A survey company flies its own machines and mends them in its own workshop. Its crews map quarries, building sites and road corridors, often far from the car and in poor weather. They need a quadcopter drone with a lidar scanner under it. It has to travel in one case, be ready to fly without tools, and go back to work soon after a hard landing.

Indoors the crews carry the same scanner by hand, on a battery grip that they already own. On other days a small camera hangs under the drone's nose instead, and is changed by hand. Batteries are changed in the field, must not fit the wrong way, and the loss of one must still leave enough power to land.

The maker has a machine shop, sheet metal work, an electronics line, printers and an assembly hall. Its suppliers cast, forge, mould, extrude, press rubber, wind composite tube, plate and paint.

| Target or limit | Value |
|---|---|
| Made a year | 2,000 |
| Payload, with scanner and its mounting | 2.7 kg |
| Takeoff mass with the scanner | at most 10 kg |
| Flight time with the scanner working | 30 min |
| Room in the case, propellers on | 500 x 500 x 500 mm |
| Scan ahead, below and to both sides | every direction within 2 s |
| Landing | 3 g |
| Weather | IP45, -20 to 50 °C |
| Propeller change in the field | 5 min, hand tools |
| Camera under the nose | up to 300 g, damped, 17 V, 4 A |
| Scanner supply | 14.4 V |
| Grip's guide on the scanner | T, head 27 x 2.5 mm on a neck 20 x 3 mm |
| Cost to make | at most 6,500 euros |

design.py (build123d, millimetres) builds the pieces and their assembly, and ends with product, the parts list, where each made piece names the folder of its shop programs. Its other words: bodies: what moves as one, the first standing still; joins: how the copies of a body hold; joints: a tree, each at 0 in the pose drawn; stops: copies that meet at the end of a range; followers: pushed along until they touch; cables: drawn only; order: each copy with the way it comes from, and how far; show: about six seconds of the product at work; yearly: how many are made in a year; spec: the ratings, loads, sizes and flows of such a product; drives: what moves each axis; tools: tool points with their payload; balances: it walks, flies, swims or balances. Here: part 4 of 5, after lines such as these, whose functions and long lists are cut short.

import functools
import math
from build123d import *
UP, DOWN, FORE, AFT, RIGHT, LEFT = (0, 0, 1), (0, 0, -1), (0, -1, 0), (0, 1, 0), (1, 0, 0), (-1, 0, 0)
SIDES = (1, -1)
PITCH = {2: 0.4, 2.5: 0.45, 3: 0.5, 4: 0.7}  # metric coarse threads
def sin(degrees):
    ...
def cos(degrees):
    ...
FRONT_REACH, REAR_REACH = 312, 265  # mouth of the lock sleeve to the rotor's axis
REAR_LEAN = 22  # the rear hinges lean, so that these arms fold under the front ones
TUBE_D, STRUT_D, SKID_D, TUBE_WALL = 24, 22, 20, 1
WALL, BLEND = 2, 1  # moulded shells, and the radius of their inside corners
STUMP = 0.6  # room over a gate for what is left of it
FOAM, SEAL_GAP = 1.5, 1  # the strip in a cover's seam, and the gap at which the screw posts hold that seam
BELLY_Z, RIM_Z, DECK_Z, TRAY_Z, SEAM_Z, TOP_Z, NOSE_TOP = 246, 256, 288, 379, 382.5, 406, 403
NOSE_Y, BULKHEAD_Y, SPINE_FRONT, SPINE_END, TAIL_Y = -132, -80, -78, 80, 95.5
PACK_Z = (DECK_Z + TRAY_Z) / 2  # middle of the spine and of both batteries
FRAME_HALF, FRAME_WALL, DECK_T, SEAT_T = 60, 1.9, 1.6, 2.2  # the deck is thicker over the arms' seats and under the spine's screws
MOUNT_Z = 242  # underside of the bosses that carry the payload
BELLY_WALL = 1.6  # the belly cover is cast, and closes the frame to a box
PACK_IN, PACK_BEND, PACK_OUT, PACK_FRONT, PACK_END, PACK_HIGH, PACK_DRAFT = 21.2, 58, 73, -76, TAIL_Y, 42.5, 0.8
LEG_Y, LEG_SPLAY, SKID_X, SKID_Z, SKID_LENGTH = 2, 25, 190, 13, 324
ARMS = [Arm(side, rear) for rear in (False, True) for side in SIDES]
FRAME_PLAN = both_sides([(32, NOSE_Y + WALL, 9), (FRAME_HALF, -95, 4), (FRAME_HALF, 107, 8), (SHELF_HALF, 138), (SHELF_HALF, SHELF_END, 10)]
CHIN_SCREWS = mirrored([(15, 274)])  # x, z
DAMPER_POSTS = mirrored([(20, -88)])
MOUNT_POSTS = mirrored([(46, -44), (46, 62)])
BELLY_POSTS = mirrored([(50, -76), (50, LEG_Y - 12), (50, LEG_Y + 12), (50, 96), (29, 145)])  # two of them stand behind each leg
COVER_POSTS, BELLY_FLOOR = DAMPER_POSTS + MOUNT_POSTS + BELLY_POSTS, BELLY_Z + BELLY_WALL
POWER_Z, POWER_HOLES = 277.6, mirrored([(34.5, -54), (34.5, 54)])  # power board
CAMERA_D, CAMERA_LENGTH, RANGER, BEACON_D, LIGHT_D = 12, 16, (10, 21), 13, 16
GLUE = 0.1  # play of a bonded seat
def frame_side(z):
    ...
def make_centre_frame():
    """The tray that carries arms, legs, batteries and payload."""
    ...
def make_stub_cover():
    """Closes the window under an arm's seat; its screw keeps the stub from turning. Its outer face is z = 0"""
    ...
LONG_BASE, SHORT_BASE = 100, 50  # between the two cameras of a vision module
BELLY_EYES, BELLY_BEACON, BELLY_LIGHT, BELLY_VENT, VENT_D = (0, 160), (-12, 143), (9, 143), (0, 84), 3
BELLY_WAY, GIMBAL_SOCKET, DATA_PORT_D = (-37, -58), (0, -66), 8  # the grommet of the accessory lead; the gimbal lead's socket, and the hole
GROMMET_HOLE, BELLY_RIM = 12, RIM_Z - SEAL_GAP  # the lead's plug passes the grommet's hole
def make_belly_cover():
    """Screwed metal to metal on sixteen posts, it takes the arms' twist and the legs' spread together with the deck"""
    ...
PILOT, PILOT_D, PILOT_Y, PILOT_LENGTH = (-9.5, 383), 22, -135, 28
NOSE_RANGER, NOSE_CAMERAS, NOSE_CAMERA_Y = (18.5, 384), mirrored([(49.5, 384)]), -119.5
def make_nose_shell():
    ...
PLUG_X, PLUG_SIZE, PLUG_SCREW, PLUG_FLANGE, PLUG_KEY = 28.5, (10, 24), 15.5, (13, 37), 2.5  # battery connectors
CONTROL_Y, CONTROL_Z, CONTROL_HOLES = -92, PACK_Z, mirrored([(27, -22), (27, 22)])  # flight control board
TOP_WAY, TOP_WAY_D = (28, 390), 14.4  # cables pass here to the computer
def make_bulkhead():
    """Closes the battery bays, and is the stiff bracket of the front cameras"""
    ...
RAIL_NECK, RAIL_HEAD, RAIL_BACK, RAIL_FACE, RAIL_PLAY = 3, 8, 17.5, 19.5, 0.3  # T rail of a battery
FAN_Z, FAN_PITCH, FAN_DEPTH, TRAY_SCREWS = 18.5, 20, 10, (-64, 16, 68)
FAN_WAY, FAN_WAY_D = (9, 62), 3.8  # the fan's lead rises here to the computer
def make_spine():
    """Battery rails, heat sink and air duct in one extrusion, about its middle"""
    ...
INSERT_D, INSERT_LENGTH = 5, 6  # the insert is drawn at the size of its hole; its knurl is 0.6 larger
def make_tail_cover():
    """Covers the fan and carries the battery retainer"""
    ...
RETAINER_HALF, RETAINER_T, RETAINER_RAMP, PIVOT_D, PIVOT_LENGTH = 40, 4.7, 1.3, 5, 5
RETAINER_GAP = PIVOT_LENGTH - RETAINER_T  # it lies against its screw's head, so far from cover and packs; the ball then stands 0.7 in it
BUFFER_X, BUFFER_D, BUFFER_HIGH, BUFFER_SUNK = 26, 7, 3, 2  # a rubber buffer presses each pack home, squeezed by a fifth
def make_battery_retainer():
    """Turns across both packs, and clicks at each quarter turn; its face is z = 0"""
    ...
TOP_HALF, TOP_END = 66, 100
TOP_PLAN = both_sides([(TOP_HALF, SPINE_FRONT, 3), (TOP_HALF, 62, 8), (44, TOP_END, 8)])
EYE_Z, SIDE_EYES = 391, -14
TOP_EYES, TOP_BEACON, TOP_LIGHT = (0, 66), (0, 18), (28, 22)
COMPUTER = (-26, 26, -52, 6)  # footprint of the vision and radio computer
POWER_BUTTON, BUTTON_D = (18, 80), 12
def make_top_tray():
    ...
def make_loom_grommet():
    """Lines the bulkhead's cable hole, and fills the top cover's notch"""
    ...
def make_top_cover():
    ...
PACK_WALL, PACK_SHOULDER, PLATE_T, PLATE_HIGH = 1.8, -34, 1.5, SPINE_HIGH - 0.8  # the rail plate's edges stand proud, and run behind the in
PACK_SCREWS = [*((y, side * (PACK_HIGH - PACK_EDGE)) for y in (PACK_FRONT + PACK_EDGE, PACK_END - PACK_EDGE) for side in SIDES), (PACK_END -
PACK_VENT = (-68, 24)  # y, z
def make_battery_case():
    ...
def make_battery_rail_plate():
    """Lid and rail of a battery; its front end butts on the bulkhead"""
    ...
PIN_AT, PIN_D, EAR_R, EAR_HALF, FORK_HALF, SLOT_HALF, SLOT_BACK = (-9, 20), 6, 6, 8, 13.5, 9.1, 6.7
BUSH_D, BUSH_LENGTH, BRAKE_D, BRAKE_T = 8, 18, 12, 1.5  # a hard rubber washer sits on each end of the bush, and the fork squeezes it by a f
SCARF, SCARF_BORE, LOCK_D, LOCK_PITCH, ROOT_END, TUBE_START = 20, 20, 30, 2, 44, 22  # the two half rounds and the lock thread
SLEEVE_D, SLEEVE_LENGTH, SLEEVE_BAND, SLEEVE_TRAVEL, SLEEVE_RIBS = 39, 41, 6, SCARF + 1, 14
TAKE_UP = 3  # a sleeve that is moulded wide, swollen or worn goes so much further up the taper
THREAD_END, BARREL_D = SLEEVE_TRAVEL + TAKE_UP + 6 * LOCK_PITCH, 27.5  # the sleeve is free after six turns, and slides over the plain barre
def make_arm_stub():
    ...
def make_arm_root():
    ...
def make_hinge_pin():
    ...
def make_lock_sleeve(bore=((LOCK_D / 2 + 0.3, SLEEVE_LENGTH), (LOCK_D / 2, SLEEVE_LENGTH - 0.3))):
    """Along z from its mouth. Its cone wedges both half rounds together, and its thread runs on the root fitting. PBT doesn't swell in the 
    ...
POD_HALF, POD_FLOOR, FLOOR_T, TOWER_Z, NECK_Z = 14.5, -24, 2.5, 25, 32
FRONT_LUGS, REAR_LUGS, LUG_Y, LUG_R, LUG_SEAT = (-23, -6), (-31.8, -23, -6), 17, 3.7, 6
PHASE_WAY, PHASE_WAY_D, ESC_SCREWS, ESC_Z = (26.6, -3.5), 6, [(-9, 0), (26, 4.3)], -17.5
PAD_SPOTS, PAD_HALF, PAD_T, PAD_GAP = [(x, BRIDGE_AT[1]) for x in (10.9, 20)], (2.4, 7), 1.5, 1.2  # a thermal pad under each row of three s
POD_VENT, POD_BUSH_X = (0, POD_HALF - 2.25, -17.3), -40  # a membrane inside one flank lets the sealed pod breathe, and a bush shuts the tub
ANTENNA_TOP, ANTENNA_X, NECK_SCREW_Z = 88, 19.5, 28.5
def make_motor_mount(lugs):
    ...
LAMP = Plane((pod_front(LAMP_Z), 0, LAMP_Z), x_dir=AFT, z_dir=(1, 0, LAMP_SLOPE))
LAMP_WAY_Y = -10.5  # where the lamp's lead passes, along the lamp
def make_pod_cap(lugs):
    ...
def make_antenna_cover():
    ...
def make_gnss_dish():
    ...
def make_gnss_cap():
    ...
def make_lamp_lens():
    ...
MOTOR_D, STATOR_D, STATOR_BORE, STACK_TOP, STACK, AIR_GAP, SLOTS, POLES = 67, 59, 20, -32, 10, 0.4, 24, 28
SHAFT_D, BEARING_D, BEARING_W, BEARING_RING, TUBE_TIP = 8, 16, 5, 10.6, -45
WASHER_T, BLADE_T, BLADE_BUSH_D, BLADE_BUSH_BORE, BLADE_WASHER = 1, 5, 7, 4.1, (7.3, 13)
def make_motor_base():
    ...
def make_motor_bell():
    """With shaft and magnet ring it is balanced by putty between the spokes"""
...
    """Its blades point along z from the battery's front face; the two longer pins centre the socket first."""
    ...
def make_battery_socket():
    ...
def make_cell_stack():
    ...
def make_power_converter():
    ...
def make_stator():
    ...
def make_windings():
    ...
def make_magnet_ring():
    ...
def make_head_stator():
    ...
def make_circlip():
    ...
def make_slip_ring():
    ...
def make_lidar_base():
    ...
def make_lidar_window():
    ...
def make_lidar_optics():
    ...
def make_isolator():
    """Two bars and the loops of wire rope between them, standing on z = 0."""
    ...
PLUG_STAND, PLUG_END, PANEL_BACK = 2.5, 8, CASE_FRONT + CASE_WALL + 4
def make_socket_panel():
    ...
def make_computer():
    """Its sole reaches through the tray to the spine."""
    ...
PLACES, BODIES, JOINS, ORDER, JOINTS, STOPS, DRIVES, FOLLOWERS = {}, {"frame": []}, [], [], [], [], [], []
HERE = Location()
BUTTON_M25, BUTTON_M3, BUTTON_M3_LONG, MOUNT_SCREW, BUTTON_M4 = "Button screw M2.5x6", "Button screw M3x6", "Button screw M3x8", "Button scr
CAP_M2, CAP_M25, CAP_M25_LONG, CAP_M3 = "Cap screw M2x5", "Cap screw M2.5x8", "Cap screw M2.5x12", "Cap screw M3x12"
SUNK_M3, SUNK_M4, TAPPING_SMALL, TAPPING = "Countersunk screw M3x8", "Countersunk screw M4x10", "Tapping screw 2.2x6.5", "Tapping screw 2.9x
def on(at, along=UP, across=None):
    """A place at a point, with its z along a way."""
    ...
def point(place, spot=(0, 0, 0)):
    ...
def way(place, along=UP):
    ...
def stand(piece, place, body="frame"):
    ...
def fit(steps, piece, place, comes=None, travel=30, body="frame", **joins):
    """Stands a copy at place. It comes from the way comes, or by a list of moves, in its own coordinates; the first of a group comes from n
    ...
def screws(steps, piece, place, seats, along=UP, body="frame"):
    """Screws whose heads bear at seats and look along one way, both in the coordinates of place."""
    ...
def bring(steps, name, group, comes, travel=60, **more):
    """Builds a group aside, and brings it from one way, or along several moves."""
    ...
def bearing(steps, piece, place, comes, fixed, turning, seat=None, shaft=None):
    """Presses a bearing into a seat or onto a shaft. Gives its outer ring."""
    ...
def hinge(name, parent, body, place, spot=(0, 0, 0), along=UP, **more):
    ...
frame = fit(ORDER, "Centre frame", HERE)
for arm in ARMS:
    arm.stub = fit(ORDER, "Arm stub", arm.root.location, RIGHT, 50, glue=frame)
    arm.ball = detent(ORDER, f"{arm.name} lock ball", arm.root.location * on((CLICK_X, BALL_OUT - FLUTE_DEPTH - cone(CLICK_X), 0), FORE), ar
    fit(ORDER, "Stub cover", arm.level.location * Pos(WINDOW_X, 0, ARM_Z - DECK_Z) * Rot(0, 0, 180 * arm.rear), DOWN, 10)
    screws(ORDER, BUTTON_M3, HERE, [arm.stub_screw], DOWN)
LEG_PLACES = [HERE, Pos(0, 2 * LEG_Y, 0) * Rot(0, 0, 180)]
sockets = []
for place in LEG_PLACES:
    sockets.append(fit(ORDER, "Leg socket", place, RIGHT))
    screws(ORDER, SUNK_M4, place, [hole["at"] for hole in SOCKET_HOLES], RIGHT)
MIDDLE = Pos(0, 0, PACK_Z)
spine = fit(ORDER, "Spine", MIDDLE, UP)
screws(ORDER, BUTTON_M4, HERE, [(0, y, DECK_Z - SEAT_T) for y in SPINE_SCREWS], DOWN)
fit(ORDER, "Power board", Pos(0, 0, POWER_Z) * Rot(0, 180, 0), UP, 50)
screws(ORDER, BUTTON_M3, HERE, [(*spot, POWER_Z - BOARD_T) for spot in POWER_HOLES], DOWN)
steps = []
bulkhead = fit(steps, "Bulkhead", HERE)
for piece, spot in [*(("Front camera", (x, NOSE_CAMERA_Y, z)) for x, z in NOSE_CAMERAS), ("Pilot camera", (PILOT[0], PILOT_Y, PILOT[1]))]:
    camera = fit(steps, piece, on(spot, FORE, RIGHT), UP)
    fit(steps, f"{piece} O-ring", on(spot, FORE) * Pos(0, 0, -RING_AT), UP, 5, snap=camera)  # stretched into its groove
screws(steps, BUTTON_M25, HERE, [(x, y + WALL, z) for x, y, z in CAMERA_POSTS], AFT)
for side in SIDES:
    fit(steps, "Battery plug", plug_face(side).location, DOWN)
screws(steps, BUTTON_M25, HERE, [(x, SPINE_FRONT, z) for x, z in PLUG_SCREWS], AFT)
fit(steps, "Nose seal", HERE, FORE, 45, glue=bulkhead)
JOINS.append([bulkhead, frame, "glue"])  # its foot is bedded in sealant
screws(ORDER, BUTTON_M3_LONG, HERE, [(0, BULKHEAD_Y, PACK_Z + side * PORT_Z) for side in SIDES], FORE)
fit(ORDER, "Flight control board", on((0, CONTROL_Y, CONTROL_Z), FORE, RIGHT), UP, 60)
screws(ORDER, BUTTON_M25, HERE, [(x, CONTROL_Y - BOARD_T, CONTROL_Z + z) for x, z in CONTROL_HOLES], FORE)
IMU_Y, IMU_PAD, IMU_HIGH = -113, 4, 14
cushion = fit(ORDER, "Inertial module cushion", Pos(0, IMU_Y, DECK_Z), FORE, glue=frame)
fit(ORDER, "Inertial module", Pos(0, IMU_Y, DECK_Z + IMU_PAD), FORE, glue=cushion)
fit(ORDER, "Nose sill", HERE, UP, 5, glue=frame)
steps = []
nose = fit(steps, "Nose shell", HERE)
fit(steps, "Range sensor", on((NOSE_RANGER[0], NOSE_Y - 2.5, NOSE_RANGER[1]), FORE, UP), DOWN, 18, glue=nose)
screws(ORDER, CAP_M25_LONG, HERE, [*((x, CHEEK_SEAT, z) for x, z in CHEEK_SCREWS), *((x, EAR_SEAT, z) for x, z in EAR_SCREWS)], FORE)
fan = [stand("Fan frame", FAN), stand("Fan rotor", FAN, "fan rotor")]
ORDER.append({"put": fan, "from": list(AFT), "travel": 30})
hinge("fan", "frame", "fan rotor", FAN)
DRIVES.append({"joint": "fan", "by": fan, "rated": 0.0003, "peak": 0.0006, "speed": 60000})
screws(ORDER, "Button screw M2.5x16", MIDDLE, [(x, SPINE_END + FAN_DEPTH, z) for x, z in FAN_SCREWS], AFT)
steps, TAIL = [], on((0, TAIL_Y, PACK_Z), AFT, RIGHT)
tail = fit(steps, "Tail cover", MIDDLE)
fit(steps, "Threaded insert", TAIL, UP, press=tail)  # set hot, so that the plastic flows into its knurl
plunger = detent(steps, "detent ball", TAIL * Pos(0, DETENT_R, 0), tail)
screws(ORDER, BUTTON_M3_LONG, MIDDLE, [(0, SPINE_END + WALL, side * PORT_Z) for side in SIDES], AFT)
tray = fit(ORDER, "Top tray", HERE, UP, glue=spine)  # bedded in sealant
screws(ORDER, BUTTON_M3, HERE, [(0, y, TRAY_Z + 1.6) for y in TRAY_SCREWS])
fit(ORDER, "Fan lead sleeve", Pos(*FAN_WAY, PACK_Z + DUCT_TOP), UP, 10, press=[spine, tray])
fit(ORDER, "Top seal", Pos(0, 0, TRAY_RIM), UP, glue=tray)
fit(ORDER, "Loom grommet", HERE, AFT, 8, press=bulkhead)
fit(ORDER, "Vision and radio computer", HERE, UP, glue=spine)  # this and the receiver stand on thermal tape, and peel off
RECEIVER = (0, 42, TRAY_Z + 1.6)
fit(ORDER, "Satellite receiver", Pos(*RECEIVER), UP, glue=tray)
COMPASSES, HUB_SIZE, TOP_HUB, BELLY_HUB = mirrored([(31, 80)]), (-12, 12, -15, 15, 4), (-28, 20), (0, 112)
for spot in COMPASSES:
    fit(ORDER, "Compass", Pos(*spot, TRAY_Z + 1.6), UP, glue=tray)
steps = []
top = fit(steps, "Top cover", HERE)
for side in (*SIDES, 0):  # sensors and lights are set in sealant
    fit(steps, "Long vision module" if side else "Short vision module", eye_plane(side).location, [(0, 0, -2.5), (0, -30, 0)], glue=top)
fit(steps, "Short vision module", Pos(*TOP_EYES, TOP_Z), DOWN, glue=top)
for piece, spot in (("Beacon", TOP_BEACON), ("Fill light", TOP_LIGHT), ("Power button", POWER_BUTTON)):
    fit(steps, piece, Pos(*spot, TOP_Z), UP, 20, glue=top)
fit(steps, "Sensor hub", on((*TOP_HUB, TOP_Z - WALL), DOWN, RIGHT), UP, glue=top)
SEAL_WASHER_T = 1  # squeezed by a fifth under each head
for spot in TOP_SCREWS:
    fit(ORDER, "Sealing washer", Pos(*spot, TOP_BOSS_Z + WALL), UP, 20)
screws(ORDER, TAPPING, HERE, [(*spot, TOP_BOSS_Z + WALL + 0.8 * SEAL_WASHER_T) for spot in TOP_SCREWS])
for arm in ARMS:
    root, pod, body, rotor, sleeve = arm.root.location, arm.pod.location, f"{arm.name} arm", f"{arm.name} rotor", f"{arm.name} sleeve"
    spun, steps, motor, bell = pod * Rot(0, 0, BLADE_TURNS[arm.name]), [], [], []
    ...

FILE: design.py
# The legs
for k, (place, socket) in enumerate(zip(LEG_PLACES, sockets)):
    leg, steps = place * LEG.location, []
    strut, foot = fit(steps, "Leg strut", leg * Pos(0, 0, STRUT_START)), []
    fit(steps, "Leg pin", leg * on((0, -KEY_LENGTH / 2, KEY_Z), AFT), DOWN, glue=strut)
    collar_place = leg * Rot(0, 0, 20 if k == 0 else 160)
    fit(steps, "Leg collar", collar_place, DOWN, STRUT_END, clamp=socket)
    if k == 0:
        fit(steps, "Leg strap", leg * Pos(0, 0, STRAP_AT - 7), DOWN, 150, glue=strut)
    tee = fit(foot, "Skid tee", leg, glue=strut)  # bonded in a fixture that lays the skid along the pin
    skid = fit(foot, "Skid tube", leg * on((0, -SKID_LENGTH / 2 + 2, 0), AFT), UP, SKID_LENGTH, glue=tee)
    for side in SIDES:
        fit(foot, "Skid cap", leg * on((0, side * (SKID_LENGTH / 2 - 2), 0), (0, side, 0)), UP, 25, press=skid)
    bring(steps, f"skid {k + 1}", foot, way(leg, DOWN), 30)
    bring(ORDER, f"leg {k + 1}", steps, way(leg, DOWN), 40)
    screws(ORDER, CAP_M3, collar_place, [(COLLAR_LUG, *COLLAR_SCREW)], RIGHT)
    front, rear = ARMS[k::2]
    STOPS.extend({"joint": f"{arm.name} fold", "at": arm.fold, "between": [arm.tube, rest]} for arm, rest in ((rear, strut), (front, rear.sleeve)))

# The belly is closed when all that lies in it has been plugged in
steps = []
belly = fit(steps, "Belly cover", HERE)
fit(steps, "Short vision module", on((*BELLY_EYES, BELLY_FLOOR - WALL), DOWN, RIGHT), DOWN, 20, glue=belly)
for piece, spot in (("Beacon", BELLY_BEACON), ("Fill light", BELLY_LIGHT)):
    fit(steps, piece, on((*spot, BELLY_Z), DOWN, RIGHT), UP, 20, glue=belly)
for piece, spot in (("Sensor hub", BELLY_HUB), ("Vent membrane", BELLY_VENT)):
    fit(steps, piece, Pos(*spot, BELLY_FLOOR), UP, 20, glue=belly)
GIMBAL_PORT = on((*GIMBAL_SOCKET, BELLY_Z), DOWN, RIGHT)
fit(steps, "Gimbal plug", GIMBAL_PORT, UP, 15, glue=belly)
fit(steps, "Belly seal", Pos(0, 0, BELLY_RIM), UP, 10, glue=belly)
bring(ORDER, "belly cover", steps, DOWN)
screws(ORDER, BUTTON_M3_LONG, HERE, [(*spot, BELLY_Z) for spot in BELLY_POSTS], DOWN)
fit(ORDER, "Lead grommet", Pos(*BELLY_WAY, BELLY_Z), DOWN, 10, snap=belly)

# The gimbal damper with the scanner's power converter
PORT = Pos(0, PORT_Y, 0)
upper = fit(ORDER, "Damper frame", PORT * Pos(0, 0, DAMPER_FRAME_Z), FORE, 30)
screws(ORDER, MOUNT_SCREW, HERE, [(*spot, DAMPER_FRAME_Z) for spot in DAMPER_POSTS], DOWN)
screws(ORDER, CAP_M3, HERE, [(x, NOSE_Y - DAMPER_T, z) for x, z in CHIN_SCREWS], FORE)
steps = []
spider = fit(steps, "Damper spider", PORT * Pos(0, 0, SPIDER_Z))
connector = fit(steps, "Payload connector", PORT, UP)
fit(steps, "Contact insert", PORT * Pos(0, 0, CAN_TOP), UP, glue=connector)
screws(steps, "Button screw M2.5x8", PORT, [PORT_SCREW], FORE)
CAN = PORT * Rot(0, 0, 35)
nut = fit(steps, "Connector ring", CAN, DOWN)
fit(steps, "Port seal", CAN * Pos(0, 0, RING_SHOULDER - FOAM), DOWN, 20, glue=nut)
for angle in BAYONET_ANGLES:
    fit(steps, "Bayonet pin", CAN * Rot(0, 0, angle) * on((BAYONET_OUT - BAYONET_LENGTH, 0, BAYONET_Z), RIGHT), UP, 10, press=nut)
catch = [stand(piece, CAN * on((0, SPIGOT_R - 0.15, CLICK_Z), AFT)) for piece in ("Latch sleeve", "Latch pin")]
steps.append({"put": catch, "from": way(CAN, AFT), "travel": 10})
JOINS.append([catch[0], nut, "glue"])
for heading in DAMPER_HEADINGS:
    fit(steps, "Damper ball", PORT * Rot(0, 0, heading) * Pos(DAMPER_R, 0, DAMPER_Z) * Rot(0, DAMPER_TILT, 0), UP, 15, snap=[spider, upper])
bring(ORDER, "damper", steps, DOWN, 30)  # its lead is plugged into the belly, behind the damper frame
steps = []
can = fit(steps, "Converter can", CAN, snap=catch[1])
converter = fit(steps, "Power converter", CAN * Pos(0, 0, CAN_FLOOR), UP, 40)
screws(steps, "Countersunk screw M2x6", CAN, [(*spot, CAN_END) for spot in CONVERTER_SCREWS], DOWN)
fit(steps, "Contact plate", CAN * Pos(0, 0, CAN_FLOOR + CONVERTER_HIGH), UP, 20, glue=converter)
CAN_PLUG = CAN * on((CAN_D / 2, 0, CAN_WAY_Z), RIGHT)
fit(steps, "Lead plug", CAN_PLUG, UP, 10, glue=can)
bring(ORDER, "converter", steps, DOWN, 20, turn={"at": point(PORT), "axis": list(UP), "angle": -BAYONET_TURN}, aside={catch[1]: way(CAN, (0, -LATCH_TRAVEL, 0))})

# The belly mount and the scanner
steps = []
fit(steps, "Mount plate", Pos(0, 0, MOUNT_Z - PLATE))
for spot in ISOLATORS:
    fit(steps, "Wire rope isolator", Pos(*spot, FLOAT_Z + PLATE), DOWN, 10)
screws(steps, BUTTON_M3, HERE, [(*spot, MOUNT_Z) for spot in ISOLATOR_SCREWS])
bring(ORDER, "mount", steps, DOWN, 20)
screws(ORDER, MOUNT_SCREW, HERE, [(*spot, MOUNT_Z - PLATE) for spot in MOUNT_POSTS], DOWN)

SCAN = SCANNER.location
AXLE, HEAD = SCAN * DRIVE.location, SCAN * DRUM.location
steps, drive = [], []
case = fit(steps, "Scanner body", SCAN)
spindle = fit(drive, "Head shaft", AXLE, body="scanner head")  # its flange stands on the anvil, and each bearing is pressed on by its inner ring
outer = bearing(drive, "Head bearing", AXLE * Pos(0, 0, HEAD_SEATS[0]), UP, "frame", "scanner head", shaft=spindle)
housing = fit(drive, "Head housing", AXLE, UP, 50, glue=outer)
outer = bearing(drive, "Head bearing", AXLE * Pos(0, 0, HEAD_SEATS[1]), UP, "frame", "scanner head", shaft=spindle)
JOINS.append([outer, housing, "glue"])
fit(drive, "Circlip", AXLE * Pos(0, 0, CLIP_Z), UP, 25, "scanner head", snap=spindle)
stator = fit(drive, "Head motor stator", AXLE * Pos(0, 0, HEAD_STACK_Z), UP, 25, glue=housing)
magnets = fit(drive, "Head motor rotor", AXLE * Pos(0, 0, HEAD_STACK_Z - 1), UP, 25, "scanner head", glue=spindle)
shield = fit(drive, "Encoder shield", AXLE * Pos(0, 0, HEAD_SHAFT_END - ENCODER_T - SHIELD_T), UP, 10, "scanner head", glue=spindle)
fit(drive, "Head encoder ring", AXLE * Pos(0, 0, HEAD_SHAFT_END - ENCODER_T), UP, 10, "scanner head", glue=[spindle, shield])
inside = []
plate = fit(inside, "Head end plate", AXLE * Pos(0, 0, HEAD_END))
fit(inside, "Head encoder reader", AXLE * Pos(0, 0, HEAD_END - 1.5), DOWN, 10, glue=plate)
fit(inside, "Phase sleeve", AXLE * Pos(*END_WAY, HEAD_END), UP, 10, press=plate)
fit(inside, "Slip ring", AXLE * Pos(0, 0, HEAD_END + END_PLATE_T), UP, 25, glue=plate)
bring(drive, "end plate", inside, way(AXLE), 25)
screws(drive, CAP_M2, AXLE, [(*spot, HEAD_END + END_PLATE_T) for spot in END_SCREWS])
bring(steps, "head drive", drive, [way(AXLE, move) for move in ((0, 0, 2.8), (0, 2.2, 4.6), (80, 0, 0))])
screws(steps, SUNK_M3, AXLE, [(*spot, 0) for spot in HOUSING_SCREWS], DOWN)
hinge("scanner head", "frame", "scanner head", AXLE)
DRIVES.append({"joint": "scanner head", "by": [stator, magnets], "rated": 0.1, "peak": 0.28, "speed": 180})
SCANNER_COMPUTER = (0, 138, CASE_UNDER + CASE_SKIN)
fit(steps, "Scanner computer", SCAN * Pos(*SCANNER_COMPUTER), RIGHT, 80, glue=case)
fit(steps, "Scanner camera", SCAN * on((0, NADIR_Y, CASE_UNDER), DOWN), UP, 20, glue=case)
fit(steps, "Scanner button", SCAN * Pos(*BUTTON, CASE_TOP), UP, 15, glue=case)
DATA_PLUG = SCAN * Pos(*DATA_PORT, CASE_TOP)
fit(steps, "Data plug", DATA_PLUG, UP, 15, glue=case)
fit(steps, "Scanner socket panel", SCAN, [(0, 8, 0), (80, 0, 0)])
screws(steps, BUTTON_M25, SCAN, [(x, CASE_FRONT, z) for x, z in PANEL_SCREWS], FORE)
for side, piece in zip(SIDES, ("Scanner cover left", "Scanner cover right")):
    cover = fit(steps, piece, SCAN, (side, 0, 0), 20)
    fit(steps, "Fisheye camera", SCAN * on((side * (CASE_HALF + COVER_DEPTH + LENS_RISE), *FISHEYE), (side, 0, 0)), UP, 20, glue=cover)
    screws(steps, CAP_M25, SCAN, [(side * (CASE_HALF + COVER_SEAT), y, z) for y, z in COVER_SCREWS], (side, 0, 0))
fit(steps, "Scanner grille", SCAN * Pos(0, 0, CASE_TOP), UP, 10)
screws(steps, CAP_M2, SCAN, [(*spot, CASE_TOP + GRILLE_T) for spot in GRILLE_SCREWS])
fit(steps, "Grip slide", SCAN, AFT, 10)
screws(steps, "Countersunk screw M3x10", SCAN, [hole["at"] for hole in SLIDE_HOLES], AFT)
cradle = fit(steps, "Head cradle", HEAD, FORE, 15, "scanner head")
fit(steps, "Lidar lead sleeve", HEAD * Pos(*BAR_WAY, DRUM_FOOT - DISH_T), DOWN, 10, "scanner head", press=cradle)
screws(steps, SUNK_M3, HEAD, [hole["at"] for hole in CRADLE_HOLES[-len(CRADLE_SCREWS):]], FORE, "scanner head")
lidar = [stand("Lidar base", HEAD, "scanner head"), stand("Lidar optics", HEAD, "lidar optics"), stand("Lidar window", HEAD, "scanner head")]
steps.append({"put": lidar, "from": way(HEAD, FORE), "travel": 110})
hinge("lidar optics", "scanner head", "lidar optics", HEAD)
DRIVES.append({"joint": "lidar optics", "by": lidar[:2], "rated": 0.02, "peak": 0.05, "speed": 7200})
screws(steps, BUTTON_M4, HEAD, [(*spot, DRUM_FOOT - DISH_T) for spot in DRUM_SCREWS], DOWN, "scanner head")
fit(steps, "Cradle cover", HEAD * Pos(0, 0, DISH_END - CRADLE_COVER_T), DOWN, 10, "scanner head")
screws(steps, BUTTON_M25, HEAD, [(*spot, DISH_END - CRADLE_COVER_T) for spot in DISH_SCREWS], DOWN, "scanner head")
fit(steps, "Head lid", HEAD, UP, 10, "scanner head")
screws(steps, "Button screw M2.5x8", HEAD, [(*spot, LID_SEAT) for spot in LID_SCREWS], UP, "scanner head")
fit(steps, "Scanner yoke", SCAN * YOKE.location, AFT, 10)
screws(steps, BUTTON_M3, SCAN, [(*spot, CASE_TOP + PLATE) for spot in YOKE_FEET])
fit(steps, "Scanner adapter", SCAN, UP, 30)
screws(steps, BUTTON_M3_LONG, SCAN, [(*spot, CASE_TOP + TOE_T) for spot in TOE_SCREWS])
screws(steps, BUTTON_M3_LONG, SCAN, [(x, YOKE_Y - PLATE, z) for x, z in YOKE_SCREWS], FORE)
fit(steps, "Floating plate", Pos(0, 0, FLOAT_Z), UP, 10)
screws(steps, BUTTON_M3_LONG, HERE, [(*spot, FLOAT_Z + PLATE) for spot in ADAPTER_SCREWS])
bring(ORDER, "scanner", steps, DOWN, 20)
screws(ORDER, "Thumb screw M3x6", HERE, [(*spot, FLOAT_Z) for spot in ISOLATOR_SCREWS], DOWN)  # the scanner comes off by hand

# The batteries and their retainer
for side, name in zip(SIDES, ("left battery", "right battery")):
    bay, steps = MIDDLE * Rot(0, 90 - 90 * side, 0), []
    rail = fit(steps, "Battery rail plate", bay, body=name)
    cells = fit(steps, "Battery cell stack", bay, RIGHT, 10, name, glue=rail)
    fit(steps, "Battery foam pad", bay * on((CELLS_OUT, 0, 0), RIGHT, AFT), UP, 10, name, glue=cells)
    fit(steps, "Vent membrane", bay * on((PACK_IN, *PACK_VENT), RIGHT, AFT), UP, 10, name, glue=rail)
    fit(steps, "Battery socket", bay * on((PLUG_X, PACK_FRONT, 0), AFT, RIGHT), RIGHT, 10, name, glue=rail)
    fit(steps, "Battery case", bay, RIGHT, 60, name, glue=rail)  # an elastic bond, which seals the pack
    screws(steps, TAPPING, bay, [(PACK_IN - PLATE_T, *spot) for spot in PACK_SCREWS], LEFT, name)
    bring(ORDER, name, steps, AFT, 230)
    JOINTS.append({"name": name, "type": "slide", "on": "frame", "moves": name, "at": point(bay, (RAIL_FACE, 0, 0)), "axis": list(AFT), "range": [0, SPINE_END - PACK_FRONT], "comes_out": True,
                   "after": {"battery retainer": 90}, "holds_by": ["Battery retainer-1", rail]})
    STOPS.append({"joint": name, "at": 0, "between": [rail, bulkhead]})
steps = []
retainer = fit(steps, "Battery retainer", TAIL * Pos(0, 0, RETAINER_GAP), body="battery retainer")
for side in SIDES:
    fit(steps, "Battery buffer", TAIL * on((side * BUFFER_X, 0, RETAINER_GAP + BUFFER_SUNK), DOWN), UP, 10, "battery retainer", glue=retainer)
bring(ORDER, "retainer", steps, AFT, 20)
fit(ORDER, "Retainer screw", TAIL, UP, 25)
hinge("battery retainer", "frame", "battery retainer", TAIL, holds_by=[plunger, retainer])
FOLLOWERS.append({"joint": "detent ball", "between": [plunger, retainer], "toward": -1})

# ---------------------------------------------------------------- cables

CABLES = []
FLEX = 0.6  # thickness of a flat sensor cable


def via(place, *rows, body="frame"):
    """Points of a cable in the coordinates of place; each row is a spot and the way in which the cable runs there."""
    return [[body, point(place, spot), way(place, Vector(along).normalized())] for spot, along in rows]


def lead(d, *stretches, finish="black rubber"):
    CABLES.append({"d": d, "finish": finish, "through": [mark for stretch in stretches for mark in stretch]})


def under_board(spot, drop=0.0):
    """A place on the power board, which hangs with its parts down."""
    return -spot[0], spot[1], POWER_Z - BOARD_T - drop


def on_control(spot, high):
    return spot[0], CONTROL_Y - BOARD_T - high, CONTROL_Z + spot[1]


ESC_TOP, PLUG_HIGH = ESC_Z + ESC_T, 5
COIL_R, COIL_PITCH, COIL_START, COIL_END = 7.3, 66, 26, 1080


def coil(turn):
    """Loose turns of a braided harness in its tube, which pay out when the arm folds."""
    r = COIL_R * sin(min(90, turn / 3, (COIL_END - turn) / 3)) ** 2
    return Vector(COIL_START + COIL_PITCH * turn / 360, r * cos(turn), r * sin(turn))


COMPUTER_Z, LOOM_X, LOOM_Z = EYE_Z - 1, TOP_WAY[0] + 1, 252.5
MAIN_LOOM = via(HERE, ((LOOM_X, BULKHEAD_Y, TOP_WAY[1]), FORE), ((LOOM_X, -101, TOP_WAY[1] - 21), DOWN), ((18, -101, 322), (-0.25, 0.1, -1)), ((10, -95, DECK_Z), DOWN), ((15, -58, LOOM_Z), (0.1, 1, 0)))
lead(5, via(HERE, ((19, COMPUTER[2], COMPUTER_Z), FORE)), MAIN_LOOM, via(HERE, ((16.5, MAIN_PLUG[1] - 15, LOOM_Z - 1.5), AFT), (under_board(MAIN_PLUG, 2 * PLUG_HIGH), UP)))

for arm in ARMS:
    pod, level, body, side = arm.pod.location, arm.level.location, f"{arm.name} arm", arm.side
    end = 1 if arm.rear else -1
    slack = [(coil(turn), coil(turn + 1) - coil(turn - 1)) for turn in range(0, COIL_END + 1, 90)]
    braid = [*via(level, ((-60, 0, 0), RIGHT), ((-24, 0, 0), RIGHT)), *via(level, *slack, body=body), *via(pod, ((POD_BUSH_X + 6, 0, 0), RIGHT), ((-8.5, 0.6, 3), (1, 0.38, 0)), body=body)]
    lead(HARNESS_D, via(HERE, (under_board((-side * ARM_PLUG[0], end * ARM_PLUG[1]), 2.6), (0, end, 0))), braid, via(pod, ((*ESC_SUPPLY, ESC_TOP), DOWN), body=body))
    # The CAN pair and the antenna's feeder lie inside that braid, and the feeder inside the main loom's too; it has a coaxial coupling in the belly.
    lead(1.5, via(HERE, (under_board((-side * ARM_BUS_PLUG[0], end * ARM_BUS_PLUG[1]), PLUG_HIGH), DOWN), ((side * 30, end * 58, 262), (0, end, 0))), braid,
         via(pod, ((1, -2, -1), (0.5, -1, -0.6)), ((*ESC_BUS, ESC_TOP + 4), DOWN), body=body))
    if arm.rear:
        radio = ((17.5 + 2 * side, RECEIVER[1] - 16, RECEIVER[2] + 4), FORE), ((31, COMPUTER[3] + 4, 386 + side), FORE), ((31, COMPUTER[2], 388 + side), FORE)
        across = ((side * 25, 0, 254), AFT), ((side * 25, 80, 258), AFT)
    else:
        radio = (((23 + 1.5 * side, COMPUTER[2], COMPUTER_Z - 4), FORE),)
        across = ((15 + side * 9, -49, 251), (side, 0, 0)), ((side * 31, -62, 255), FORE)
    lead(1.2, via(HERE, *radio), MAIN_LOOM, via(HERE, *across), braid, via(pod, ((6, 1.5, 5), (1, 0, 0.3)), ((ANTENNA_X, 0, TOWER_Z - 2), UP), ((ANTENNA_X, 0, NECK_Z + STUMP * arm.rear), UP), body=body))
    for spot, (dx, dy) in zip(ESC_PHASES, ((-0.5, 0.9), (1, 0), (-0.5, -0.9))):
        x, y = PHASE_WAY[0] + dx, PHASE_WAY[1] + dy
        top_of_bend = (spot[0] + x) / 2, (spot[1] + y) / 2, ESC_TOP + math.dist(spot, (x, y)) / 2
        lead(1.75, via(pod, ((*spot, ESC_TOP), UP), (top_of_bend, (x - spot[0], y - spot[1], 0)), ((x, y, ESC_TOP), DOWN), ((x, y, STACK_TOP + 3), DOWN), body=body))
    lead(1.2, via(pod, ((*ESC_LAMP, ESC_TOP + 3), UP), ((12, -6, -6), (1, 0.4, 0)), body=body), via(pod * LAMP.location, ((0, LAMP_WAY_Y, -5), UP), ((0, LAMP_WAY_Y, 0), UP), body=body))

PLUG_EDGE, PLUG_POLE = PLUG_X - PLUG_FLANGE[0] / 2, 5
for side in SIDES:
    for x, y, z, land, colour in zip((4, 8.5), (BULKHEAD_Y - 2.2, -87), (side * PLUG_POLE, -side * PLUG_POLE), PACK_PADS, ("red", "black")):  # plus is uppermost on the left, lowermost on the right
        lead(3.5, via(HERE, ((side * PLUG_EDGE, BULKHEAD_Y - 2.2, PACK_Z + z), (-side, -0.2, 0)), ((side * x, y, PACK_Z + z - 18), DOWN), ((side * x, -87, DECK_Z + 5), DOWN),
                      ((side * x, -87, 278), DOWN), ((side * land, -70.5, 261), AFT), (under_board((-side * land, PACK_PAD_Y)), UP)), finish=f"{colour} rubber")
for side, name in zip(SIDES, ("left battery", "right battery")):
    for z, colour in ((PLUG_POLE, "red"), (-PLUG_POLE, "black")):
        x = PLUG_X + PLUG_SIZE[0] / 2
        lead(3, via(MIDDLE * Rot(0, 90 - 90 * side, 0), ((x + 9.5, CELLS_FRONT, z), FORE), ((x, CELLS_FRONT - 9.5, z), LEFT), body=name), finish=f"{colour} rubber")
lead(3, via(HERE, (on_control(CONTROL_SUPPLY, 2), DOWN), ((-10, -95, DECK_Z), DOWN), ((-15.5, -68, 256), AFT), ((-16.5, CONTROL_PLUG[1] - 15, 256), AFT), (under_board(CONTROL_PLUG, PLUG_HIGH), UP)))
lead(1.2, via(HERE, ((0, IMU_Y, DECK_Z + IMU_PAD + IMU_HIGH), UP), (on_control(CONTROL_IMU, 3), AFT)))
x, z = TOP_WAY
lead(2.5, via(HERE, (on_control(CONTROL_LINK, 2), UP), ((x - 3.5, BULKHEAD_Y - 1, z - 2.5), AFT), ((x - 3.5, BULKHEAD_Y + 5, z - 2.5), AFT), ((12, COMPUTER[2], COMPUTER_Z - 4), AFT)))
SIGNAL_Y, SIGNAL_Z = BULKHEAD_Y - 2.2, PACK_Z + PLUG_FLANGE[1] / 2  # the signal pins of both battery plugs: the power button switches the packs, and they report charge and current
lead(1, via(HERE, ((*POWER_BUTTON, TOP_Z - 6), DOWN), ((15, 74, 396), FORE), ((15, COMPUTER[2], 396), FORE), ((x + 2.5, BULKHEAD_Y + 6, z - 4), FORE), ((x + 2.5, BULKHEAD_Y - 2, z - 4), FORE),
            ((35, -87, z - 14), DOWN), ((PLUG_X + 4, SIGNAL_Y, SIGNAL_Z), DOWN)))
lead(1.2, via(HERE, ((PLUG_EDGE, SIGNAL_Y, SIGNAL_Z - 4), LEFT), ((-PLUG_X, SIGNAL_Y, SIGNAL_Z + 10), LEFT), ((-PLUG_X - 20, SIGNAL_Y, PACK_Z - 8), DOWN), ((PLUG_EDGE - 2 * PLUG_X, SIGNAL_Y, 2 * PACK_Z - SIGNAL_Z + 4), RIGHT)))
lead(1.2, via(HERE, ((PLUG_X + 3, BULKHEAD_Y - 4.5, PACK_Z - 4), FORE), ((34, CONTROL_Y - 1, PACK_Z - 4), FORE), ((28, CONTROL_Y - 11, PACK_Z - 8), (-1, 0, -0.6)), (on_control(CONTROL_PACKS, 3), AFT)))
COMPASS_Z, (COMPASS_X, COMPASS_Y) = TRAY_Z + 3.1, COMPASSES[0]
lead(1.2, via(HERE, (on_control(CONTROL_COMPASS, 3), FORE), ((-14, -102, 356), (1, 0, 1)), ((15, -98, 378), (1, 0.3, 0.6)), ((x - 0.5, BULKHEAD_Y - 2, z - 4.9), AFT), ((x - 0.5, BULKHEAD_Y + 6, z - 4.9), AFT),
              ((COMPASS_X, COMPUTER[2], COMPASS_Z), AFT), ((COMPASS_X, COMPASS_Y - 6, COMPASS_Z), AFT)))
lead(1.2, via(HERE, ((COMPASS_X - 6, COMPASS_Y, COMPASS_Z), LEFT), ((6 - COMPASS_X, COMPASS_Y, COMPASS_Z), LEFT)))
THROUGH_TOP_WAY = [  # front cameras and range sensor: where each flat cable starts, and its place in the hole
    ([((NOSE_CAMERAS[0][0] - CAMERA_D / 2, -106, 384), LEFT)], (4.5, 2.5)), ([((NOSE_CAMERAS[1][0] + CAMERA_D / 2, -106, 384), RIGHT), ((PILOT[0], -98, 394), RIGHT)], (-2, 4.5)),
    ([((PILOT[0] + PILOT_D / 2, -110, PILOT[1]), RIGHT)], (-4.5, 1.5)), ([((NOSE_RANGER[0], NOSE_Y + 6.5, NOSE_RANGER[1]), AFT)], (1.5, 4.8))]
for rows, (dx, dz) in THROUGH_TOP_WAY:
    lead(FLEX, via(HERE, *rows, ((x + dx, BULKHEAD_Y - 2, z + dz), AFT), ((x + dx, BULKHEAD_Y + 6, z + dz), AFT), ((17 + dx, COMPUTER[2], COMPUTER_Z + 3), AFT)))
(x, y), z = TOP_HUB, TOP_Z - WALL - HUB_SIZE[4] / 2
front, rear, flank, back = y + HUB_SIZE[2], y + HUB_SIZE[3], x + HUB_SIZE[1], TOP_HALF - 9.5
TO_TOP_HUB = [[((-back, SIDE_EYES, EYE_Z), RIGHT), ((x - 9, front, z), AFT)], [((back, SIDE_EYES, EYE_Z), LEFT), ((30, SIDE_EYES, 398), LEFT), ((x + 8, front, z), AFT)],
              [((0, TOP_END - 9.5, EYE_Z), FORE), ((-15, TOP_EYES[1] + 8, 394), FORE), ((-15, TOP_EYES[1] - 8, 395), FORE), ((x + 4, rear, z), FORE)],
              [((*TOP_EYES, TOP_Z - 9), DOWN), ((-4, TOP_EYES[1] - 10, 393), FORE), ((x + 9, rear, z), FORE)], [((*TOP_BEACON, TOP_Z - 6), DOWN), ((-5, TOP_BEACON[1], 396), LEFT), ((flank, TOP_BEACON[1], z), LEFT)],
              [((*TOP_LIGHT, TOP_Z - 6), DOWN), ((18, y + 8, 396), LEFT), ((flank, y + 8, z), LEFT)]]
for rows in TO_TOP_HUB:
    lead(FLEX, via(HERE, *rows))
lead(FLEX, via(HERE, ((x - 3, front, z), FORE), ((x - 3, -62, z), FORE), ((x - 3, -70, z - 8), DOWN), ((x - 3, -62, z - 16), AFT), ((x - 3, -10, z - 16), AFT), ((COMPUTER[0], -5, z - 16), RIGHT)))  # folded, 150 long
lead(FLEX, via(HERE, ((6, RECEIVER[1] - 16, RECEIVER[2] + 5), FORE), ((4, COMPUTER[3], EYE_Z), FORE)))
lead(1, via(HERE, ((7, SPINE_END + 5, PACK_Z + FAN_Z + 12.5), UP), ((FAN_WAY[0], SPINE_END - 1, 371), FORE), ((FAN_WAY[0], FAN_WAY[1] + 6, 371), FORE), ((*FAN_WAY, TRAY_Z - 2), UP), ((*FAN_WAY, TRAY_Z + 5), UP),
            ((FAN_WAY[0], FAN_WAY[1] - 6, COMPUTER_Z), FORE), ((FAN_WAY[0], COMPUTER[3], COMPUTER_Z), FORE)))
front, rear, z = BELLY_HUB[1] + HUB_SIZE[2], BELLY_HUB[1] + HUB_SIZE[3], BELLY_FLOOR + HUB_SIZE[4] / 2
for (x, y), high in ((BELLY_EYES, BELLY_FLOOR - WALL + 9), (BELLY_BEACON, BELLY_Z + 6), (BELLY_LIGHT, BELLY_Z + 6)):
    lead(FLEX, via(HERE, ((x, y, high), UP), ((0.8 * x, y - 6, high + 5), FORE), ((0.6 * x, rear, z), FORE)))
lead(1.5, via(HERE, ((16, COMPUTER[2], COMPUTER_Z + 2), FORE)), MAIN_LOOM, via(HERE, ((32, -20, z), AFT), ((-32, 30, z), AFT), ((10, 70, z), AFT), ((6, front, z), AFT)))  # slack, to lower the belly cover

lead(LEAD_D, via(HERE, (under_board(GIMBAL_PLUG, 2 * PLUG_HIGH), DOWN), ((0, GIMBAL_PLUG[1] - 14, 253), FORE), ((0, GIMBAL_SOCKET[1] + DATA_PORT_D / 2, BELLY_Z + 5), FORE)))
lead(LEAD_D, via(GIMBAL_PORT, (DATA_LEAD, LEFT)), via(HERE, ((-27, -79, 233), FORE), ((-14, -92, 232), RIGHT)), via(PORT, (PORT_WAY, FORE), ((0, PORT_BORE / 2, PORT_WAY[2]), FORE)))  # 20 mm of slack across the damper
lead(2, via(CAN, ((CONVERTER_D / 2, 0, CAN_WAY_Z), RIGHT), ((CAN_D / 2 - 2, 0, CAN_WAY_Z), RIGHT)))
lead(LEAD_D, via(CAN_PLUG, ((0, 0, 14), UP)), via(HERE, ((44, -70, 191), (0, 1, -0.1)), ((39, -30, 185), (-0.3, 1, -0.2))), via(SCAN, ((PLUG_END, CASE_FRONT - PLUG_STAND, SOCKET_Z), LEFT)))
lead(LEAD_D, via(HERE, (under_board(ACCESSORY_PLUG, PLUG_HIGH - 1), DOWN), ((-36, -36, 260), FORE), ((*BELLY_WAY, BELLY_Z), DOWN), ((-49, -68, 231), (-1, -0.8, 0)), ((-80, -81, 243), (-1, 0, 0.35)),
            ((-111, -25, 249), AFT), ((-101, 30, 246), (0.5, 1, -0.25)), ((-74, 61, 230), (1, 0.5, -0.45))), via(DATA_PLUG, (DATA_LEAD, RIGHT)))

NEAR, HIGH = SCANNER_COMPUTER[1] - 10, SCANNER_COMPUTER[2] + 72  # front and top of the scanner's computer
lead(2.5, via(SCAN, ((12, PANEL_BACK, SOCKET_Z), AFT), ((29, 84, 67), AFT), ((22, NEAR, 50), AFT)))
lead(1.5, via(DATA_PLUG, ((0, 0, -CASE_ROOF - 3), DOWN)), via(SCAN, ((-25, NEAR + 3, HIGH), DOWN)))
lead(1.2, via(SCAN, ((*BUTTON, CASE_TOP - 6), DOWN), ((*BUTTON, HIGH), DOWN)))
lead(FLEX, via(SCAN, ((3, NADIR_Y, CASE_UNDER + CAMERA_LENGTH), UP), ((0, NEAR, 10), AFT)))
for side in SIDES:
    lead(FLEX, via(SCAN, ((side * (CASE_HALF + COVER_DEPTH + LENS_RISE - 14), *FISHEYE), (-side, 0, 0)), ((side * 20, NEAR, FISHEYE[1]), AFT)))
x, y = END_WAY
lead(2, via(AXLE, ((x, y - 0.5, HEAD_STACK_Z + HEAD_STACK + 3.6), UP), ((x, y - 0.5, HEAD_END + 6), UP)), via(SCAN, ((6, NEAR, 50), AFT)))
lead(FLEX, via(AXLE, ((x, -12.7, HEAD_END - 1.4), (0, -1, 0)), ((x, y + 1, HEAD_END + 0.5), UP), ((x, y + 1, HEAD_END + 6), UP)), via(SCAN, ((-6, NEAR, 50), AFT)))
lead(3, via(AXLE, ((0, 0, HEAD_END + END_PLATE_T + 2), UP)), via(SCAN, ((0, NEAR, 46), AFT)))
lead(2, via(AXLE, ((0, 0, HEAD_END + END_PLATE_T - 18), DOWN), body="scanner head"),
     via(HEAD, ((0, BAR_WAY[1] + 6.8, 0), FORE), ((*BAR_WAY, -6.8), DOWN), ((*BAR_WAY, DRUM_FOOT - 0.5), DOWN), ((0, BAR_WAY[1] - 7, DRUM_FOOT - 7.5), FORE),
         ((0, DRUM_WAY[1] + 7, DRUM_FOOT - 7.5), FORE), ((*DRUM_WAY, DRUM_FOOT), UP), body="scanner head"))


def copies(piece, shape):
    return [place * shape for place in PLACES[piece]]


if __name__ == "__main__":
    assembly = Compound(children=[
        *copies("Centre frame", make_centre_frame()),  # Centre frame
        *copies("Bulkhead", make_bulkhead()),  # Bulkhead
        *copies("Spine", make_spine()),  # Spine
        *copies("Nose shell", make_nose_shell()),  # Nose shell
        *copies("Top tray", make_top_tray()),  # Top tray
        *copies("Top cover", make_top_cover()),  # Top cover
        *copies("Loom grommet", make_loom_grommet()),  # Loom grommet
        *copies("Belly cover", make_belly_cover()),  # Belly cover
        *copies("Tail cover", make_tail_cover()),  # Tail cover
        *copies("Battery retainer", make_battery_retainer()),  # Battery retainer
        *copies("Battery case", make_battery_case()),  # Battery case
        *copies("Battery rail plate", make_battery_rail_plate()),  # Battery rail plate
        *copies("Arm stub", make_arm_stub()),  # Arm stub
        *copies("Stub cover", make_stub_cover()),  # Stub cover
        *copies("Arm root", make_arm_root()),  # Arm root
        *copies("Hinge pin", make_hinge_pin()),  # Hinge pin
        *copies("Hinge bush", make_ring(PIN_D, BUSH_D + 0.04, BUSH_LENGTH, 0.2)),  # Hinge bush
        *copies("Hinge friction washer", make_ring(BUSH_D - 0.2, BRAKE_D, BRAKE_T, 0.3)),  # Hinge friction washer
        *copies("Lock sleeve", make_lock_sleeve()),  # Lock sleeve
        *copies("Motor mount", make_motor_mount(FRONT_LUGS)),  # Motor mount
        *copies("Rear motor mount", make_motor_mount(REAR_LUGS)),  # Rear motor mount
        *copies("Pod cap", make_pod_cap(FRONT_LUGS)),  # Pod cap
        *copies("Rear pod cap", make_pod_cap(REAR_LUGS)),  # Rear pod cap
        *copies("Antenna cover", make_antenna_cover()),  # Antenna cover
        *copies("Satellite antenna dish", make_gnss_dish()),  # Satellite antenna dish
        *copies("Satellite antenna cap", make_gnss_cap()),  # Satellite antenna cap
        *copies("Front lamp lens", make_lamp_lens()),  # Front lamp lens
        *copies("Rear lamp lens", make_lamp_lens()),  # Rear lamp lens
        *copies("Motor base", make_motor_base()),  # Motor base
        *copies("Motor bell", make_motor_bell()),  # Motor bell
        *copies("Motor shaft", make_motor_shaft()),  # Motor shaft
        *copies("Bearing spacer", make_bearing_spacer()),  # Bearing spacer
        *copies("Shaft cap", make_shaft_cap()),  # Shaft cap

        *copies("Hub plate", make_hub_plate()),  # Hub plate
        *copies("Hub guard", make_hub_guard()),  # Hub guard
        *copies("Blade bush", make_blade_bush()),  # Blade bush
        *copies("Blade CW", make_blade_cw()),  # Blade CW
        *copies("Blade CCW", make_blade_ccw()),  # Blade CCW
        *copies("Leg socket", make_leg_socket()),  # Leg socket
        *copies("Leg collar", make_leg_collar()),  # Leg collar
        *copies("Skid tee", make_skid_tee()),  # Skid tee
        *copies("Skid cap", make_skid_cap()),  # Skid cap
        *copies("Damper frame", make_damper_frame()),  # Damper frame
        *copies("Damper spider", make_damper_spider()),  # Damper spider
        *copies("Damper ball", make_damper_ball()),  # Damper ball
        *copies("Payload connector", make_payload_connector()),  # Payload connector
        *copies("Connector ring", make_connector_ring()),  # Connector ring
        *copies("Converter can", make_converter_can()),  # Converter can
        *copies("Mount plate", make_mount_plate()),  # Mount plate
        *copies("Floating plate", make_floating_plate()),  # Floating plate
        *copies("Scanner adapter", make_scanner_adapter()),  # Scanner adapter
        *copies("Scanner yoke", make_scanner_yoke()),  # Scanner yoke
        *copies("Scanner body", make_scanner_body()),  # Scanner body
        *copies("Scanner cover left", make_scanner_cover_left()),  # Scanner cover left
        *copies("Scanner cover right", make_scanner_cover_right()),  # Scanner cover right
        *copies("Scanner grille", make_scanner_grille()),  # Scanner grille
        *copies("Grip slide", make_grip_slide()),  # Grip slide
        *copies("Head housing", make_head_housing()),  # Head housing
        *copies("Head shaft", make_head_shaft()),  # Head shaft
        *copies("Head end plate", make_head_end_plate()),  # Head end plate
        *copies("Head cradle", make_head_cradle()),  # Head cradle
        *copies("Cradle cover", make_cradle_cover()),  # Cradle cover
        *copies("Head lid", make_head_lid()),  # Head lid
        *copies("Speed controller board", make_speed_controller_board()),  # Speed controller board
        *copies("Power board", make_power_board()),  # Power board
        *copies("Flight control board", make_flight_control_board()),  # Flight control board
        *copies("Lamp board", make_lamp_board()),  # Lamp board
        *copies("Front arm tube", make_arm_tube(FRONT_REACH, 0)),  # Front arm tube
        *copies("Rear arm tube", make_arm_tube(REAR_REACH, REAR_LEAN)),  # Rear arm tube
        *copies("Leg strut", make_leg_strut()),  # Leg strut
        *copies("Leg pin", make_pin(KEY_D, KEY_LENGTH)),  # Leg pin
        *copies("Skid tube", make_ring(SKID_D - 2 * TUBE_WALL, SKID_D, SKID_LENGTH - 4)),  # Skid tube
        *copies("Leg strap", make_ring(STRUT_D + 0.05, STRUT_D + 4, 14)),  # Leg strap
        *copies("Motor stator", make_stator()),  # Motor stator
        *copies("Motor windings", make_windings()),  # Motor windings
        *copies("Motor magnet ring", make_magnet_ring()),  # Motor magnet ring
        *copies("Motor bearing outer ring", make_ring(BEARING_RING + 0.05, BEARING_D, BEARING_W, 0.2)),  # Motor bearing outer ring
        *copies("Motor bearing inner ring", make_ring(SHAFT_D, BEARING_RING, BEARING_W, 0.2)),  # Motor bearing inner ring
        *copies("Blade washer", make_ring(*BLADE_WASHER, WASHER_T)),  # Blade washer
        *copies("Blade wave washer", make_wave_washer(*BLADE_WASHER)),  # Blade wave washer
        *copies("Battery buffer", make_buffer()),  # Battery buffer
        *copies("Retainer screw", make_shoulder_screw(PIVOT_LENGTH, INSERT_LENGTH - 0.5)),  # Retainer screw
        *copies("Threaded insert", make_insert()),  # Threaded insert
        *copies("Thumb screw M3x6", make_thumb_screw()),  # Thumb screw M3x6
        *copies("Thermal pad", make_box(-PAD_HALF[0], PAD_HALF[0], -PAD_HALF[1], PAD_HALF[1], PAD_T, 1)),  # Thermal pad
        *copies("Bus capacitor", make_bus_capacitor()),  # Bus capacitor
        *copies("Link antenna", make_link_antenna()),  # Link antenna
        *copies("Satellite antenna", make_ring(5, 35, 29)),  # Satellite antenna
        *copies("Long vision module", make_vision_module(LONG_BASE)),  # Long vision module
        *copies("Short vision module", make_vision_module(SHORT_BASE)),  # Short vision module
        *copies("Sensor hub", make_box(*HUB_SIZE)),  # Sensor hub
        *copies("Compass", make_box(-6, 6, -6, 6, 3, 1)),  # Compass
        *copies("Front camera", make_camera(CAMERA_D, CAMERA_LENGTH, CAMERA_RING)),  # Front camera
        *copies("Pilot camera", make_camera(PILOT_D, PILOT_LENGTH, PILOT_RING)),  # Pilot camera
        *copies("Range sensor", make_range_sensor()),  # Range sensor
        *copies("Beacon", make_light(BEACON_D, 12)),  # Beacon
        *copies("Fill light", make_light(LIGHT_D, 0.5)),  # Fill light
        *copies("Inertial module", make_box(-14, 14, -11, 11, IMU_HIGH)),  # Inertial module
        *copies("Inertial module cushion", make_box(-14, 14, -11, 11, IMU_PAD)),  # Inertial module cushion
        *copies("Vision and radio computer", make_computer()),  # Vision and radio computer
        *copies("Satellite receiver", make_box(-22, 22, -16, 16, 7)),  # Satellite receiver
        *copies("Fan frame", make_fan_frame()),  # Fan frame
        *copies("Fan rotor", make_fan_rotor()),  # Fan rotor
        *copies("Lead grommet", make_grommet()),  # Lead grommet
        *copies("Vent membrane", make_box(-5, 5, -5, 5, 0.3)),  # Vent membrane
        *copies("Pod vent membrane", make_box(-3, 3, -3, 3, 0.3)),  # Pod vent membrane
        *copies("Tube bush", make_ring(HARNESS_D - 0.2, TUBE_D - 2 * TUBE_WALL + 0.6, 6, 0.8)),  # Tube bush
        *copies("Sealing washer", make_ring(2.8, 5.6, SEAL_WASHER_T)),  # Sealing washer
        *copies("Port seal", make_ring(2 * SPIGOT_R, CAN_D - 1, FOAM)),  # Port seal
        *copies("Harness bush", make_harness_bush()),  # Harness bush
        *copies("Harness guide", make_harness_guide()),  # Harness guide
        *copies("Fan lead sleeve", make_ring(1, 4, 5)),  # Fan lead sleeve
        *copies("Lidar lead sleeve", make_ring(2.5, 5, 6)),  # Lidar lead sleeve
        *copies("Phase sleeve", make_ring(4.2, PHASE_WAY_D + 0.2, 6)),  # Phase sleeve
        *copies("Top seal", make_seam_seal(TOP_PLAN, 0, WALL)),  # Top seal
        *copies("Belly seal", make_seam_seal(FRAME_PLAN, FRAME_HALF - frame_side(RIM_Z), BELLY_WALL)),  # Belly seal
        *copies("Nose seal", make_nose_seal()),  # Nose seal
        *copies("Nose sill", make_nose_sill()),  # Nose sill
        *copies("Front camera O-ring", make_o_ring(CAMERA_RING)),  # Front camera O-ring
        *copies("Pilot camera O-ring", make_o_ring(PILOT_RING)),  # Pilot camera O-ring
        *copies("Plunger sleeve", make_plunger_sleeve()),  # Plunger sleeve
        *copies("Plunger ball", make_plunger_ball()),  # Plunger ball
        *copies("Latch sleeve", make_latch_sleeve()),  # Latch sleeve
        *copies("Latch pin", make_latch_pin()),  # Latch pin
        *copies("Power button", make_light(BUTTON_D - GLUE, 1)),  # Power button
        *copies("Battery plug", make_battery_plug()),  # Battery plug
        *copies("Battery socket", make_battery_socket()),  # Battery socket
        *copies("Battery cell stack", make_cell_stack()),  # Battery cell stack
        *copies("Battery foam pad", make_box(-30, 66, -29, 29, SWELL)),  # Battery foam pad
        *copies("Contact insert", make_ring(5, PORT_BORE - GLUE, PORT_TOP - CAN_TOP)),  # Contact insert
        *copies("Contact plate", make_ring(5, PORT_BORE - GLUE, CAN_TOP - CAN_FLOOR - CONVERTER_HIGH)),  # Contact plate
        *copies("Bayonet pin", make_pin(BAYONET_PIN, BAYONET_LENGTH)),  # Bayonet pin
        *copies("Power converter", make_power_converter()),  # Power converter
        *copies("Lead plug", make_plug()),  # Lead plug
        *copies("Data plug", make_data_plug()),  # Data plug
        *copies("Gimbal plug", make_data_plug()),  # Gimbal plug
        *copies("Wire rope isolator", make_isolator()),  # Wire rope isolator
        *copies("Head bearing outer ring", make_ring(HEAD_RING + 0.05, HEAD_BEARING, BEARING_W, 0.3)),  # Head bearing outer ring
        *copies("Head bearing inner ring", make_ring(HEAD_SHAFT, HEAD_RING, BEARING_W, 0.3)),  # Head bearing inner ring
        *copies("Circlip", make_circlip()),  # Circlip
        *copies("Head motor stator", make_head_stator()),  # Head motor stator
        *copies("Head motor rotor", make_ring(HEAD_SHAFT, 24.7, HEAD_STACK + 2)),  # Head motor rotor
        *copies("Encoder shield", make_encoder_shield()),  # Encoder shield
        *copies("Head encoder ring", make_ring(HEAD_SHAFT, 25, ENCODER_T)),  # Head encoder ring
        *copies("Head encoder reader", make_ring(14, 25.5, 1.5)),  # Head encoder reader
        *copies("Slip ring", make_slip_ring()),  # Slip ring
        *copies("Scanner computer", make_box(-28, 28, -10, 10, 72)),  # Scanner computer
        *copies("Scanner camera", make_camera(CAMERA_D, CAMERA_LENGTH)),  # Scanner camera
        *copies("Fisheye camera", make_fisheye()),  # Fisheye camera
        *copies("Scanner button", make_light(BUTTON_D - GLUE, 1)),  # Scanner button
        *copies("Scanner socket panel", make_socket_panel()),  # Scanner socket panel
        *copies("Lidar base", make_lidar_base()),  # Lidar base
        *copies("Lidar optics", make_lidar_optics()),  # Lidar optics
        *copies("Lidar window", make_lidar_window()),  # Lidar window
        *copies("Button screw M2.5x6", make_screw("ISO7380", "M2.5x6")),  # Button screw M2.5x6
        *copies("Button screw M2.5x8", make_screw("ISO7380", "M2.5x8")),  # Button screw M2.5x8
        *copies("Button screw M2.5x16", make_screw("ISO7380", "M2.5x16")),  # Button screw M2.5x16
        *copies("Button screw M3x6", make_screw("ISO7380", "M3x6")),  # Button screw M3x6
        *copies("Button screw M3x8", make_screw("ISO7380", "M3x8")),  # Button screw M3x8
        *copies("Button screw M3x14", make_screw("ISO7380", "M3x14")),  # Button screw M3x14
        *copies("Button screw M4x8", make_screw("ISO7380", "M4x8")),  # Button screw M4x8
        *copies("Button screw M4x14", make_screw("ISO7380", "M4x14")),  # Button screw M4x14
        *copies("Cap screw M2x5", make_screw("ISO4762", "M2x5")),  # Cap screw M2x5
        *copies("Cap screw M2.5x8", make_screw("ISO4762", "M2.5x8")),  # Cap screw M2.5x8
        *copies("Cap screw M2.5x12", make_screw("ISO4762", "M2.5x12")),  # Cap screw M2.5x12
        *copies("Cap screw M3x12", make_screw("ISO4762", "M3x12")),  # Cap screw M3x12
        *copies("Countersunk screw M2x6", make_screw("ISO10642", "M2x6")),  # Countersunk screw M2x6
        *copies("Countersunk screw M3x8", make_screw("ISO10642", "M3x8")),  # Countersunk screw M3x8
        *copies("Countersunk screw M3x10", make_screw("ISO10642", "M3x10")),  # Countersunk screw M3x10
        *copies("Countersunk screw M4x10", make_screw("ISO10642", "M4x10")),  # Countersunk screw M4x10
        *copies("Tapping screw 2.2x6.5", make_screw("TAPPING", "2.2x6.5")),  # Tapping screw 2.2x6.5
        *copies("Tapping screw 2.9x9.5", make_screw("TAPPING", "2.9x9.5")),  # Tapping screw 2.9x9.5
    ])


def thread(d, start, end, male=False, pitch=None):
    return {"male": male, "d": d, "pitch": pitch or PITCH[d], "from": list(start), "to": list(end)}


MOTOR = "frameless outrunner motor 5910, 24 slots 28 poles, 130 KV, 52 V, 0.8 N m, sensorless"
HEAD_MOTOR = "frameless gimbal motor 4008, 17 mm bore, 14.4 V, 0.1 N m, commutated by the encoder"
FAN_NAME = "25 mm cooling fan with brushless motor, 5 V 0.6 W"
LIDAR = "32-line spinning lidar 103 x 76, 905 nm, with motor and encoder, 12 V 10 W"
MOTOR_BEARING = "stainless ball bearing 688 2RS, 8 x 16 x 5, two seals, C3 play"
PLUNGER = "smooth spring plunger 5 x 6 with 4 mm ball, 1.1 travel, 6 to 12 N"
LATCH = "smooth spring plunger 5 x 8 with 3.5 mm pin, 3 travel, 3 to 8 N"
RUBBER, FOAM_STRIP = {"material": "rubber EPDM", "finish": "black rubber"}, {"material": "foam", "finish": "black rubber"}
BLACK_STAINLESS = {"material": "stainless steel A2", "finish": "blackened steel"}
PIECES = {
    "Centre frame": {"folder": "centre_frame", "material": "aluminium A380", "finish": "#3f4246 paint"},
    "Bulkhead": {"folder": "bulkhead", "material": "aluminium A380", "finish": "#3f4246 paint"},
    "Spine": {"folder": "spine", "material": "aluminium 6063-T6", "finish": "black anodised"},
    "Nose shell": {"folder": "nose_shell", "material": "PC-ABS", "finish": "#474a4f plastic"},
    "Top tray": {"folder": "top_tray", "material": "PC-ABS", "finish": "#474a4f plastic"},
    "Top cover": {"folder": "top_cover", "material": "PC-ABS", "finish": "#474a4f plastic"},
    "Loom grommet": {"folder": "loom_grommet", **RUBBER},
    "Belly cover": {"folder": "belly_cover", "material": "aluminium A380", "finish": "#36383c paint"},
    "Tail cover": {"folder": "tail_cover", "material": "PC-ABS", "finish": "#474a4f plastic"},
    "Battery retainer": {"folder": "battery_retainer", "material": "PA6-GF30", "finish": "#232427 plastic"},
    "Battery case": {"folder": "battery_case", "material": "PC-ABS V0", "finish": "#505358 plastic"},
    "Battery rail plate": {"folder": "battery_rail_plate", "material": "aluminium 6063-T6", "finish": "black anodised"},
    "Arm stub": {"folder": "arm_stub", "material": "aluminium A380", "finish": "#3f4246 paint"},
    "Stub cover": {"folder": "stub_cover", "material": "PA6-GF30", "finish": "#3f4246 plastic"},
    "Arm root": {"folder": "arm_root", "material": "aluminium A380", "finish": "#26272a paint", "threads": [thread(LOCK_D, (SLEEVE_TRAVEL, 0, 0), (THREAD_END, 0, 0), True, LOCK_PITCH)]},
    "Hinge pin": {"folder": "hinge_pin", "material": "stainless steel 303", "finish": "stainless steel"},
    "Hinge bush": {"bought": "polymer sleeve bearing 6 x 8 x 18", "material": "filled pa6 with solid lubricant", "finish": "dark grey plastic", "grams": 0.57},
    "Hinge friction washer": {"bought": "hard rubber washer 7.8 x 12 x 1.5, 90 Shore A, edges chamfered", **RUBBER, "grams": 0.13},
    "Lock sleeve": {"folder": "lock_sleeve", "material": "PBT-GF30", "finish": "#232427 plastic", "threads": [thread(LOCK_D, (0, 0, SLEEVE_TRAVEL + TAKE_UP), (0, 0, SLEEVE_LENGTH), False, LOCK_PITCH)]},
    "Motor mount": {"folder": "motor_mount", "material": "aluminium A380", "finish": "#26272a paint"},
    "Rear motor mount": {"folder": "rear_motor_mount", "material": "aluminium A380", "finish": "#26272a paint"},
